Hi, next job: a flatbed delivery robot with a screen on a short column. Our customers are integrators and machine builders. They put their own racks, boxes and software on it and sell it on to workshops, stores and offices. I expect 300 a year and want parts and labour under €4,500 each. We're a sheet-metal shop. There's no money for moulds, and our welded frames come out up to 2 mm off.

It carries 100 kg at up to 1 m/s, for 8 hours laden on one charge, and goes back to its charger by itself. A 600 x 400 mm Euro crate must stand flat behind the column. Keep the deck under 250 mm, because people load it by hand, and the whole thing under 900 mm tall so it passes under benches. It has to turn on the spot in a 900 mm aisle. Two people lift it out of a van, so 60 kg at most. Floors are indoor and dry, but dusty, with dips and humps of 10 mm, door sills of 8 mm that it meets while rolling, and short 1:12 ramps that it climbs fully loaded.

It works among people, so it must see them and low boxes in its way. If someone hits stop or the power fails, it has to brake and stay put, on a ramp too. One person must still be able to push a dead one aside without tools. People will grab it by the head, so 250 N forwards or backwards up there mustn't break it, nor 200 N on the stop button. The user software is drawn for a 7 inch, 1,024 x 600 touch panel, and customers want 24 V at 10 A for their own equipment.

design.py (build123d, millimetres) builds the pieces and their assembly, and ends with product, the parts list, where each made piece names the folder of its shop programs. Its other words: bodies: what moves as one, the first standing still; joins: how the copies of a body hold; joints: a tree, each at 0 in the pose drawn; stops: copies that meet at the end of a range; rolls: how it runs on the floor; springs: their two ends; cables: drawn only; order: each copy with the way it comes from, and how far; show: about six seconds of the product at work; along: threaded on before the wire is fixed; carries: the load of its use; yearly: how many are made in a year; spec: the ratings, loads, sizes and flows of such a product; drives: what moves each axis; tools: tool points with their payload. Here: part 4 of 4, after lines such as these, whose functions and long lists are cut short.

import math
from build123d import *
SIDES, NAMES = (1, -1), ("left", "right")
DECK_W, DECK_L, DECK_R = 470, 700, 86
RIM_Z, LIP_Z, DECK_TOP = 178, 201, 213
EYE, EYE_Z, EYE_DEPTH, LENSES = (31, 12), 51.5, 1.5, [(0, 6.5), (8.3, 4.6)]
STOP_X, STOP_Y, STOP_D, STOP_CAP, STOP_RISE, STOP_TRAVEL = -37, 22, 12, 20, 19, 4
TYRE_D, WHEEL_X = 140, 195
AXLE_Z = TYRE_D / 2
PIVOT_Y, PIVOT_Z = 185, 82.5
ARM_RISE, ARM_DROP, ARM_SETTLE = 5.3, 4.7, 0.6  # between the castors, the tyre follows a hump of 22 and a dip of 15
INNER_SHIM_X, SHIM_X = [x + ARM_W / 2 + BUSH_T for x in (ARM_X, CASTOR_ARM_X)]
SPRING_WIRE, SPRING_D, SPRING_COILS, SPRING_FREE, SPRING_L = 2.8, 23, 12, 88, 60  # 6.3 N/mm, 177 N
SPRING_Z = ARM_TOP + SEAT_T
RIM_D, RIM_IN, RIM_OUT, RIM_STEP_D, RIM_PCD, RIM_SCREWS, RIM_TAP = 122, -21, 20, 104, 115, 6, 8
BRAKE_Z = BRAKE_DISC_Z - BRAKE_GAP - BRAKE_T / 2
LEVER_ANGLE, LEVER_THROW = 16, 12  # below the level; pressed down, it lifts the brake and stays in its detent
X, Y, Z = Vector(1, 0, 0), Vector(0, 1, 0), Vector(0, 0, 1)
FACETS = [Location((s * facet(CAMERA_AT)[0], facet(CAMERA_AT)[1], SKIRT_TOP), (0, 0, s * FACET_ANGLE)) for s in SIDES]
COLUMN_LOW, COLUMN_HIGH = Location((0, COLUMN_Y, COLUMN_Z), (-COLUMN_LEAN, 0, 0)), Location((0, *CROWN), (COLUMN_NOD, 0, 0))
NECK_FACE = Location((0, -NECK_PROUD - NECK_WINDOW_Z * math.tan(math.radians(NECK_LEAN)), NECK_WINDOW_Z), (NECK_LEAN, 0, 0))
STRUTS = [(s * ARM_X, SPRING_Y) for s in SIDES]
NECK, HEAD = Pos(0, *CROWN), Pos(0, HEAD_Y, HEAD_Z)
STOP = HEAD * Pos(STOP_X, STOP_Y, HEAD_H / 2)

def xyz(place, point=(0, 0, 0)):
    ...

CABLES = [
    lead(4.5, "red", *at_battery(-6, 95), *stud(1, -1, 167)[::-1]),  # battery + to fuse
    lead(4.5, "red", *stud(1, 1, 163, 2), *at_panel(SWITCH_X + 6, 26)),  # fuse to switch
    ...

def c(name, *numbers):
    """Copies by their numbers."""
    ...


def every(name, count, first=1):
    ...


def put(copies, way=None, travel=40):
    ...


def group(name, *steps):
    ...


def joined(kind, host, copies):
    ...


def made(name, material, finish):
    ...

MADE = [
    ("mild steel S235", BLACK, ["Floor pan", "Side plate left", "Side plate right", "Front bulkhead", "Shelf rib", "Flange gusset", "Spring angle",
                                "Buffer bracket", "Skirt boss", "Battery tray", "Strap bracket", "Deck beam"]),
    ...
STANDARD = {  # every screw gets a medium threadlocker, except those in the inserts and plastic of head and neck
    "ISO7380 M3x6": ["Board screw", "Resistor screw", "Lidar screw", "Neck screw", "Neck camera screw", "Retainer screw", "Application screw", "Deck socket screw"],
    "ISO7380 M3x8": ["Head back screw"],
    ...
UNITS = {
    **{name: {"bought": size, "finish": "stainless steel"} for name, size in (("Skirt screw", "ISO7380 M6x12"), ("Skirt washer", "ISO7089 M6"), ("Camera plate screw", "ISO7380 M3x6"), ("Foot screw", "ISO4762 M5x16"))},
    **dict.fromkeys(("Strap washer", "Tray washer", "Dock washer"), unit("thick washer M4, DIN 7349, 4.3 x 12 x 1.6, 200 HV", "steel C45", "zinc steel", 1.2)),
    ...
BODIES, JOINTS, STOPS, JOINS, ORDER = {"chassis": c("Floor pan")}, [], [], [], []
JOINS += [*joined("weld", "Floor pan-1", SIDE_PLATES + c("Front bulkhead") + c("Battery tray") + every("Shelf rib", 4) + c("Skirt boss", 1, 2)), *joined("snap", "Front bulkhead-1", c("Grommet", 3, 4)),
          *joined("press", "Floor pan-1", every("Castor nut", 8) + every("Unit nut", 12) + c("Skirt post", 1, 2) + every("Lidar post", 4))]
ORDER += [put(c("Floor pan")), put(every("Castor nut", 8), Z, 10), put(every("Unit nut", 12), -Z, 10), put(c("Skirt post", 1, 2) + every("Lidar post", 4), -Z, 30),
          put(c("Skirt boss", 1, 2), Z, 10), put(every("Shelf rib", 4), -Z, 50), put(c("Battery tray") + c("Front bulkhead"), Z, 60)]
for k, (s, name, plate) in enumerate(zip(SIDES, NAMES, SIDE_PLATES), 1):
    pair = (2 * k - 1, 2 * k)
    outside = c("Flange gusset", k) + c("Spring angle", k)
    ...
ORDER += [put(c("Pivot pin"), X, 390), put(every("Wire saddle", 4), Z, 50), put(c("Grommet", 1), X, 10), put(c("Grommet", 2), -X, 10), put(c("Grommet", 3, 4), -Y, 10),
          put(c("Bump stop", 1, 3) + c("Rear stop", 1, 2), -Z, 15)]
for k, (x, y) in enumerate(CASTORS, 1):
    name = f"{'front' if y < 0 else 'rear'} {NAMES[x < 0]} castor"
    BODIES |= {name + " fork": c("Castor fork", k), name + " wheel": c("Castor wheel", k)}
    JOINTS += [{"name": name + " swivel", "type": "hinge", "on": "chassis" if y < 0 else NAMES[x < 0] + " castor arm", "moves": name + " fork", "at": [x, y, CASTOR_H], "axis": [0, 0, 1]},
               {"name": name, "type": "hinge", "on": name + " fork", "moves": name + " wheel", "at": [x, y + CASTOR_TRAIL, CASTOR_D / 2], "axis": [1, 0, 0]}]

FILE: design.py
# Each side: the swing arm goes on hanging down, with its spring nearly slack, and is lifted for the lower bump stop; then castor arm and hub motor
for k, (s, name) in enumerate(zip(SIDES, NAMES), 1):
    out, pair, arm, pad = s * X, (2 * k - 1, 2 * k), f"Swing arm-{k}", f"Castor pad-{k}"
    bushes, outer_bushes = c("Pivot bush", *pair), every("Pivot bush", 2, 2 * k + 3)
    fixed = [*[f"{piece}-{k}" for piece in ("Motor shaft", "Stator carrier", "Stator", "Winding", "Hall board", "Brake magnet")], *c("Bearing inner ring", *pair)]
    turning = [*[f"{piece}-{k}" for piece in ("Wheel rim", "Inner cover", "Outer cover", "Magnet ring", "Tyre", "Encoder ring", "Shaft seal", "Brake disc")],
               *c("Bearing outer ring", *pair), *every("Cover screw", 2 * RIM_SCREWS, 12 * k - 11)]
    BODIES[name + " castor arm"] = [f"Castor arm-{k}", pad, *outer_bushes, *c("Pad screw", *pair), *c("Castor plate", k + 2), *every("Castor screw", 4, 4 * k + 5)]
    BODIES[name + " arm"] = [arm, *fixed, *bushes, *c("Spring seat", k), *c("Shaft clamp", k), *c("Clamp screw", *pair)]
    BODIES |= {name + " wheel": turning, name + " brake lever": c("Brake lever", k)}
    pivot = {"type": "hinge", "at": [s * INNER_SHIM_X, PIVOT_Y, PIVOT_Z], "axis": [-1, 0, 0]}
    JOINTS += [{"name": name + " rocker", **pivot, "on": "chassis", "moves": name + " castor arm", "range": [-ARM_SETTLE, ARM_RISE]},  # both arms as one
               {"name": name + " suspension", **pivot, "on": name + " castor arm", "moves": name + " arm", "range": [-ARM_DROP, 0]},  # the swing arm alone
               {"name": name + " wheel", "type": "hinge", "on": name + " arm", "moves": name + " wheel", "at": [s * WHEEL_X, 0, AXLE_Z], "axis": [1, 0, 0]},
               {"name": name + " brake release", "type": "hinge", "on": name + " arm", "moves": name + " brake lever", "at": [s * (WHEEL_X + BRAKE_Z), 0, AXLE_Z], "axis": [-1, 0, 0],
                "range": [0, LEVER_THROW], "holds_by": [f"Brake lever-{k}", f"Brake magnet-{k}"]}]
    STOPS += [{"joint": f"{name} {joint}", "at": at, "between": between} for joint, at, *between in (
        ("rocker", ARM_RISE, arm, f"Bump stop-{pair[0]}"), ("rocker", -ARM_SETTLE, pad, f"Rear stop-{k}"), ("suspension", -ARM_DROP, arm, f"Bump stop-{pair[1]}"), ("suspension", 0, arm, pad))]
    JOINS += joined("press", arm, bushes) + joined("press", f"Castor arm-{k}", outer_bushes)
    ORDER += [
        group(name + " swing arm", put([arm]), put(bushes[:1], -out, 15), put(bushes[1:], out, 15), put(c("Spring seat", k), Z, 15), put(c("Spring", k), Z, 15), put(c("Spring cap", k), Z, 15)),
        group(name + " castor arm", put(c("Castor arm", k)), put(outer_bushes[:1], -out, 15), put(outer_bushes[1:], out, 15), put([pad], -Z, 15), put(c("Pad screw", *pair), -Z, 25)),
        put([f"@{name} swing arm"], out, 90), put(c("Spring screw", k), Z, 30), {"put": c("Bump stop", pair[1]), "path": [[0, 0, 14], [s * 40, 0, 0]]}, put(c("Pivot shim", k), out, 40),
        put([f"@{name} castor arm"], out, 70), put(c("Pivot shim", k + 2), out, 10), put(c("Pivot clip", k), out, 10),
        put(fixed + turning + c("Brake lever", k), -Z, 60), put(c("Shaft clamp", k), -Z, 20), put(c("Clamp screw", *pair), -Z, 30),
    ]
ORDER += [*[put(c("Castor plate", k) + c("Castor fork", k) + c("Castor wheel", k), -Z) for k in range(1, 5)], put(every("Castor screw", 16), -Z, 70)]

# Battery and electronics
JOINS += [["Battery pad-1", "Battery tray-1", "glue"], *joined("glue", "Battery strap-1", c("Foam pad", 1, 2)), *joined("press", "Board tray-1", every("Unit nut", 4, 13) + every("Board post", 6)),
          *joined("press", "Battery strap-1", every("Board post", 4, 7))]
ORDER += [
    put(c("Servo driver") + c("Computer") + c("Outlet converter") + c("Contactor"), Z, 150), put(every("Unit screw", 12), Z, 12),
    put(c("Brake resistor"), -Y), put(c("Resistor screw", 1, 2), -Y, 12),
    group("tray", put(c("Board tray")), put(every("Unit nut", 4, 13), -Z, 10), put(every("Board post", 6), -Z, 12), put(c("Power board"), Z), put(every("Board screw", 6), Z, 12),
          put(c("Main fuse") + c("Outlet fuse"), Z), put(every("Unit screw", 4, 13), Z, 12)),
    put(["@tray"], Z, 70), put(every("Tray washer", 4), Z, 12), put(every("Tray screw", 4), Z, 12),
    put(c("Battery pad"), Z, 140), put(c("Battery"), Z, 140),
    group("strap", put(c("Battery strap")), put(every("Board post", 4, 7), -Z, 12), put(c("Foam pad", 1, 2), -Z, 20), put(c("Control board"), Z), put(every("Board screw", 4, 7), Z, 12)),
    put(["@strap"], Z), put(every("Strap washer", 4), Z, 12), put(every("Strap screw", 4), Z, 12),
    group("lidar", put(c("Lidar plate")), put(c("Lidar"), Z), put(every("Lidar screw", 4), -Z, 12)), put(["@lidar"], Z), put(every("Lidar plate screw", 4), Z, 12),
]

# Skirt and band are TIG welded and dressed, the lugs spot welded; they go on as one shell
JOINS += [*joined("weld", "Skirt top-1", c("Skirt front") + c("Skirt rear")), ["Skirt front-1", "Skirt rear-1", "weld"],
          *joined("weld", "Band top-1", c("Band nose") + c("Band shoulder", 1, 2) + c("Slot wall")), *joined("weld", "Band rear-1", c("Band shoulder", 1, 2) + c("Band lug", 3, 4)),
          *[[f"Band lug-{k}", f"Band shoulder-{k}", "weld"] for k in (1, 2)], *[[f"Lug nut-{k}", f"Band lug-{k}", "press"] for k in range(1, 5)],
          *joined("press", "Service panel-1", every("Panel nut", 4)), ["Main switch-1", "Service panel-1", "snap"]]
for k, place in enumerate(FACETS, 1):
    inward, pair = Plane(place).y_dir, (2 * k - 1, 2 * k)
    JOINS += [*joined("weld", f"Camera plate-{k}", c("Camera stud", *pair)), *joined("press", f"Camera plate-{k}", c("Camera plate nut", *pair))]
    ORDER.append(group(NAMES[k - 1] + " camera", put(c("Camera plate", k)), put(c("Camera stud", *pair), inward, 15), put(c("Camera plate nut", *pair), -Z, 10),
                       put(c("Depth camera", k) + c("Depth camera optics", k), inward, 20), put(c("Camera nut", *pair), inward, 10)))
ORDER += [
    group("band", put(c("Band rear")), put(c("Band shoulder", 1, 2), -Y), put(c("Band lug", 1, 3), -X), put(c("Band lug", 2, 4), X), put(every("Lug nut", 4), Z, 10),
          put(c("Band top"), Z, 50), put(c("Band nose"), -Z), put(c("Slot wall"), Z, 50)),
    group("dock", put(c("Dock block")), put(c("Dock contact", 1, 2), Y, 10), put(c("Contact screw", 1, 2), Y, 25), put(c("Contact sleeve", 1, 2), -Y, 20),
          put(c("Ring terminal", 1, 2), -Y, 15), put(c("Contact washer", 1, 2), -Y, 15), put(c("Dock nut", 1, 2), -Y, 15)),
    group("panel", put(c("Service panel")), put(every("Panel nut", 4), -Y, 10), put(c("Main switch") + c("Service button") + c("Charge socket") + c("Outlet socket") + c("Dock receiver"), Y),
          put(every("Socket nut", 3) + c("Outlet nut"), -Y, 30)),
    group("shell", put(c("Skirt top")), put(c("Skirt front"), -Z), put(c("Skirt rear"), -Z), put(["@band"], Z), put(every("Band screw", 4), -Z, 12),
          put(["@left camera"], -Z, 90), put(["@right camera"], -Z, 90), put(every("Camera plate screw", 4), Z, 12),
          put(["@dock"], -Y), put(c("Dock screw", 1, 2), Y, 20), put(c("Dock washer", 1, 2), -Y, 12), put(c("Dock nut", 3, 4), -Y, 12), put(["@panel"], -Y), put(every("Panel screw", 4), Y, 12),
          put(c("Rear sonar", 1, 2), Y, 25), put(c("Socket nut", 4, 5), -Y, 25), put(c("Front sonar", 1, 2), -Y, 25), put(c("Socket nut", 6, 7), Y, 25)),
    put(["@shell"], Z, 160), put(c("Skirt washer", 1, 2) + c("Skirt slot washer", 1, 2), Z, 10), put(every("Skirt screw", 4), Z, 15),
    group("left beam", put(c("Deck beam", 1)), put(c("Deck nut", 1, 2), -Z, 10)),
    group("right beam", put(c("Deck beam", 2)), put(c("Deck nut", 3, 4), -Z, 10), put(c("Wire saddle", 7, 8), X)),
    put(["@left beam"], Z), put(["@right beam"], Z), put(every("Beam washer", 3), X, 25), put(every("Beam washer", 3, 4), -X, 25), put(every("Beam screw", 6), Z, 17),
]

# Head, column and deck: the deck's lip and rim and the column are TIG welded and dressed, ribs and brace stitch welded
NECK_IN, HIGH, LOW = Plane(NECK_FACE).y_dir, Plane(COLUMN_HIGH), Plane(COLUMN_LOW)
JOINS += [*[[f"Deck nut-{n}", f"Deck beam-{(n + 1) // 2}", "press"] for n in range(1, 5)], *joined("glue", "Deck beam-2", c("Wire saddle", 7, 8)),
          *joined("weld", "Deck plate-1", c("Deck lip", 1, 2) + c("Deck rim", 1, 2) + every("Deck rib", 3) + c("Column brace")), ["Deck mat-1", "Deck plate-1", "glue"],
          *joined("press", "Column brace-1", c("Foot nut", 1, 2)), *joined("glue", "Column front-1", c("Wire saddle", 5, 6)),
          *joined("weld", "Column foot-1", c("Column front") + c("Column side", 1, 2)),
          *[[copy, f"Column side-{k}", "weld"] for k in (1, 2) for copy in c("Column front") + c("Column bridge", 1, 2) + c("Socket tab") + c("Column cap")],
          *joined("press", "Neck-1", every("Neck insert", 6)), *joined("press", "Head bezel-1", every("Head insert", 8)),  # the inserts are melted in
          ["Camera plug-1", "Depth camera-3", "press"],  # held by its socket's springs
          ["Neck window-1", "Neck-1", "glue"], ["Head window-1", "Head bezel-1", "glue"], *joined("glue", "Head back-1", c("Speaker") + c("Antenna", 1, 2)),
          *joined("press", "Display retainer-1", every("Application post", 4)), *joined("glue", "Display retainer-1", c("Foam pad", 3, 4))]
ORDER += [
    group("neck", put(c("Neck")), put(c("Neck insert", 1, 2), -HIGH.y_dir, 10), put(c("Neck insert", 3, 4), HIGH.y_dir, 10), put(c("Neck insert", 5, 6), NECK_IN, 10), put(c("Neck window"), -NECK_IN, 10),
          put(c("Depth camera", 3) + c("Depth camera optics", 3), NECK_IN), put(c("Neck camera screw", 1, 2), NECK_IN, 10)),
    group("retainer", put(c("Display retainer")), put(every("Application post", 4), -Y, 10), put(c("Foam pad", 3, 4), -Y, 10), put(c("Application board"), Y), put(every("Application screw", 4), Y, 10)),
    group("head back", put(c("Head back")), put(c("Speaker") + c("Antenna", 1, 2), -Y, 10)),
    group("head", put(c("Head bezel")), put(every("Head insert", 8), Y, 10), put(c("Head window"), -Y, 10), put(c("Head camera"), Y, 50),
          put(c("Head camera screw", 1, 2), Y, 10), put(c("Touchscreen"), Y, 50), put(["@retainer"], Y, 50), put(every("Retainer screw", 4), Y, 10),
          put(c("Stop button body") + c("Stop button cap"), Z, 20), {"put": c("Stop button nut"), "path": [[0, 0, -10], [0, 40, 0]]}, {"put": c("Stop button contacts"), "path": [[0, 0, -5], [0, 40, 0]]},
          {"put": c("Head nut plate", 1, 2), "path": [[0, 0, 3], [0, 30, 0]]}),
    group("column", put(c("Column foot")), put(c("Column front"), Z), put(c("Column side", 1), X), put(c("Column side", 2), -X), put(c("Column bridge", 1, 2) + c("Socket tab"), LOW.y_dir), put(c("Column cap"), Y),
          put(c("Wire saddle", 5, 6), LOW.y_dir), put(["@neck"], Z, 75), put(c("Neck screw", 1, 2), -HIGH.y_dir, 10), put(["@head"], Z),
          put(c("Head bolt", 1, 2), -Z, 55), put(c("Deck socket"), LOW.y_dir), put(c("Deck socket screw", 1, 2), -LOW.z_dir, 15),
          {"put": c("Camera plug"), "path": [[round(v, 3) for v in 7 * NECK_IN], [0, 40, 0]]}, put(["@head back"], Y, 20), put(every("Head back screw", 4), Y, 12)),
    group("brace", put(c("Column brace")), put(c("Foot nut", 1, 2), -Z, 10)),
    group("deck", put(c("Deck plate")), put(every("Deck rib", 3), -Z), put(["@brace"], -Z), put(c("Deck rim", 1), -Z), put(c("Deck rim", 2), -Z), put(c("Deck lip", 1), Y), put(c("Deck lip", 2), -Y),
          put(c("Deck mat"), Z), put(["@column"], Z), put(c("Foot screw", 1, 2), Z, 18), put(c("Foot bolt", 1, 2), -Z, 15)),
    put(["@deck"], Z), put(every("Deck screw", 4), Z, 12),
    {"put": c("Deck plug"), "path": [[round(v, 3) for v in -58 * LOW.z_dir], [0, 0, -50], [0, -60, 0]]},  # from the front, under the rim and up through the foot
    put(c("Column back"), Y), put(every("Column back screw", 4), LOW.y_dir, 10), put(c("Neck screw", 3, 4), HIGH.y_dir, 10),
]
BODIES["stop button"] = c("Stop button cap")
JOINTS.append({"name": "stop button", "type": "slide", "on": "chassis", "moves": "stop button", "at": xyz(STOP), "axis": [0, 0, -1], "range": [0, STOP_TRAVEL],
               "holds_by": ["Stop button cap-1", "Stop button body-1"]})

product = {
    "name": "Flatbed delivery robot with screen column",
    "yearly": 300,
    "pieces": {**{key: entry for material, finish, names in MADE for name in names for key, entry in made(name, material, finish).items()},
               **{name: {"bought": size} for size, names in STANDARD.items() for name in names}, **UNITS},
    "bodies": BODIES,
    "joins": JOINS,
    "joints": JOINTS,
    "stops": STOPS,
    "springs": [{"copy": f"Spring-{k}", "from": [name + " arm", [*at, SPRING_Z]], "to": ["chassis", [*at, SPRING_Z + SPRING_L]]} for k, (name, at) in enumerate(zip(NAMES, STRUTS), 1)],
    "drives": [{"joint": name + " wheel", "by": [f"Stator-{k}", f"Magnet ring-{k}"], "rated": 5, "peak": 9, "speed": 820, "brake": True} for k, name in enumerate(NAMES, 1)],
    "rolls": {"along": [0, -1, 0], "wheels": [*[[name + " wheel", f"Tyre-{k}"] for k, name in enumerate(NAMES, 1)], *[[joint["name"], f"Castor wheel-{k}"] for k, joint in enumerate(JOINTS[1:8:2], 1)]]},
    "tools": [{"on": "Deck mat-1", "at": [0, 0, DECK_TOP], "payload_kg": 100}],
    "carries": [{"on": ["Deck mat-1"], "newtons": 1000}],
    "cables": CABLES,
    "order": ORDER,
    "show": [{"move": {"roll": 700}, "seconds": 2.5}, {"move": {joint["name"]: 180 for joint in JOINTS[0:8:2]}, "seconds": 0.8}, {"move": {"roll": 0}, "seconds": 2.5},
             {"move": {"stop button": STOP_TRAVEL}, "seconds": 0.4}],
    "spec": {"size": [DECK_W, DECK_L, 791], "grams": 51000, "volts": 38.4, "watts": 116, "run_hours": 8,
             "loads": [*[{"on": "Head bezel-1", "newtons": 250, "way": [0, e, 0], "at": xyz(HEAD, (0, 0, EYE_Z + 9))} for e in SIDES],  # pushed and pulled by the head
                       {"on": "Stop button body-1", "newtons": 200, "way": [0, 0, -1], "at": xyz(STOP)}]},
}
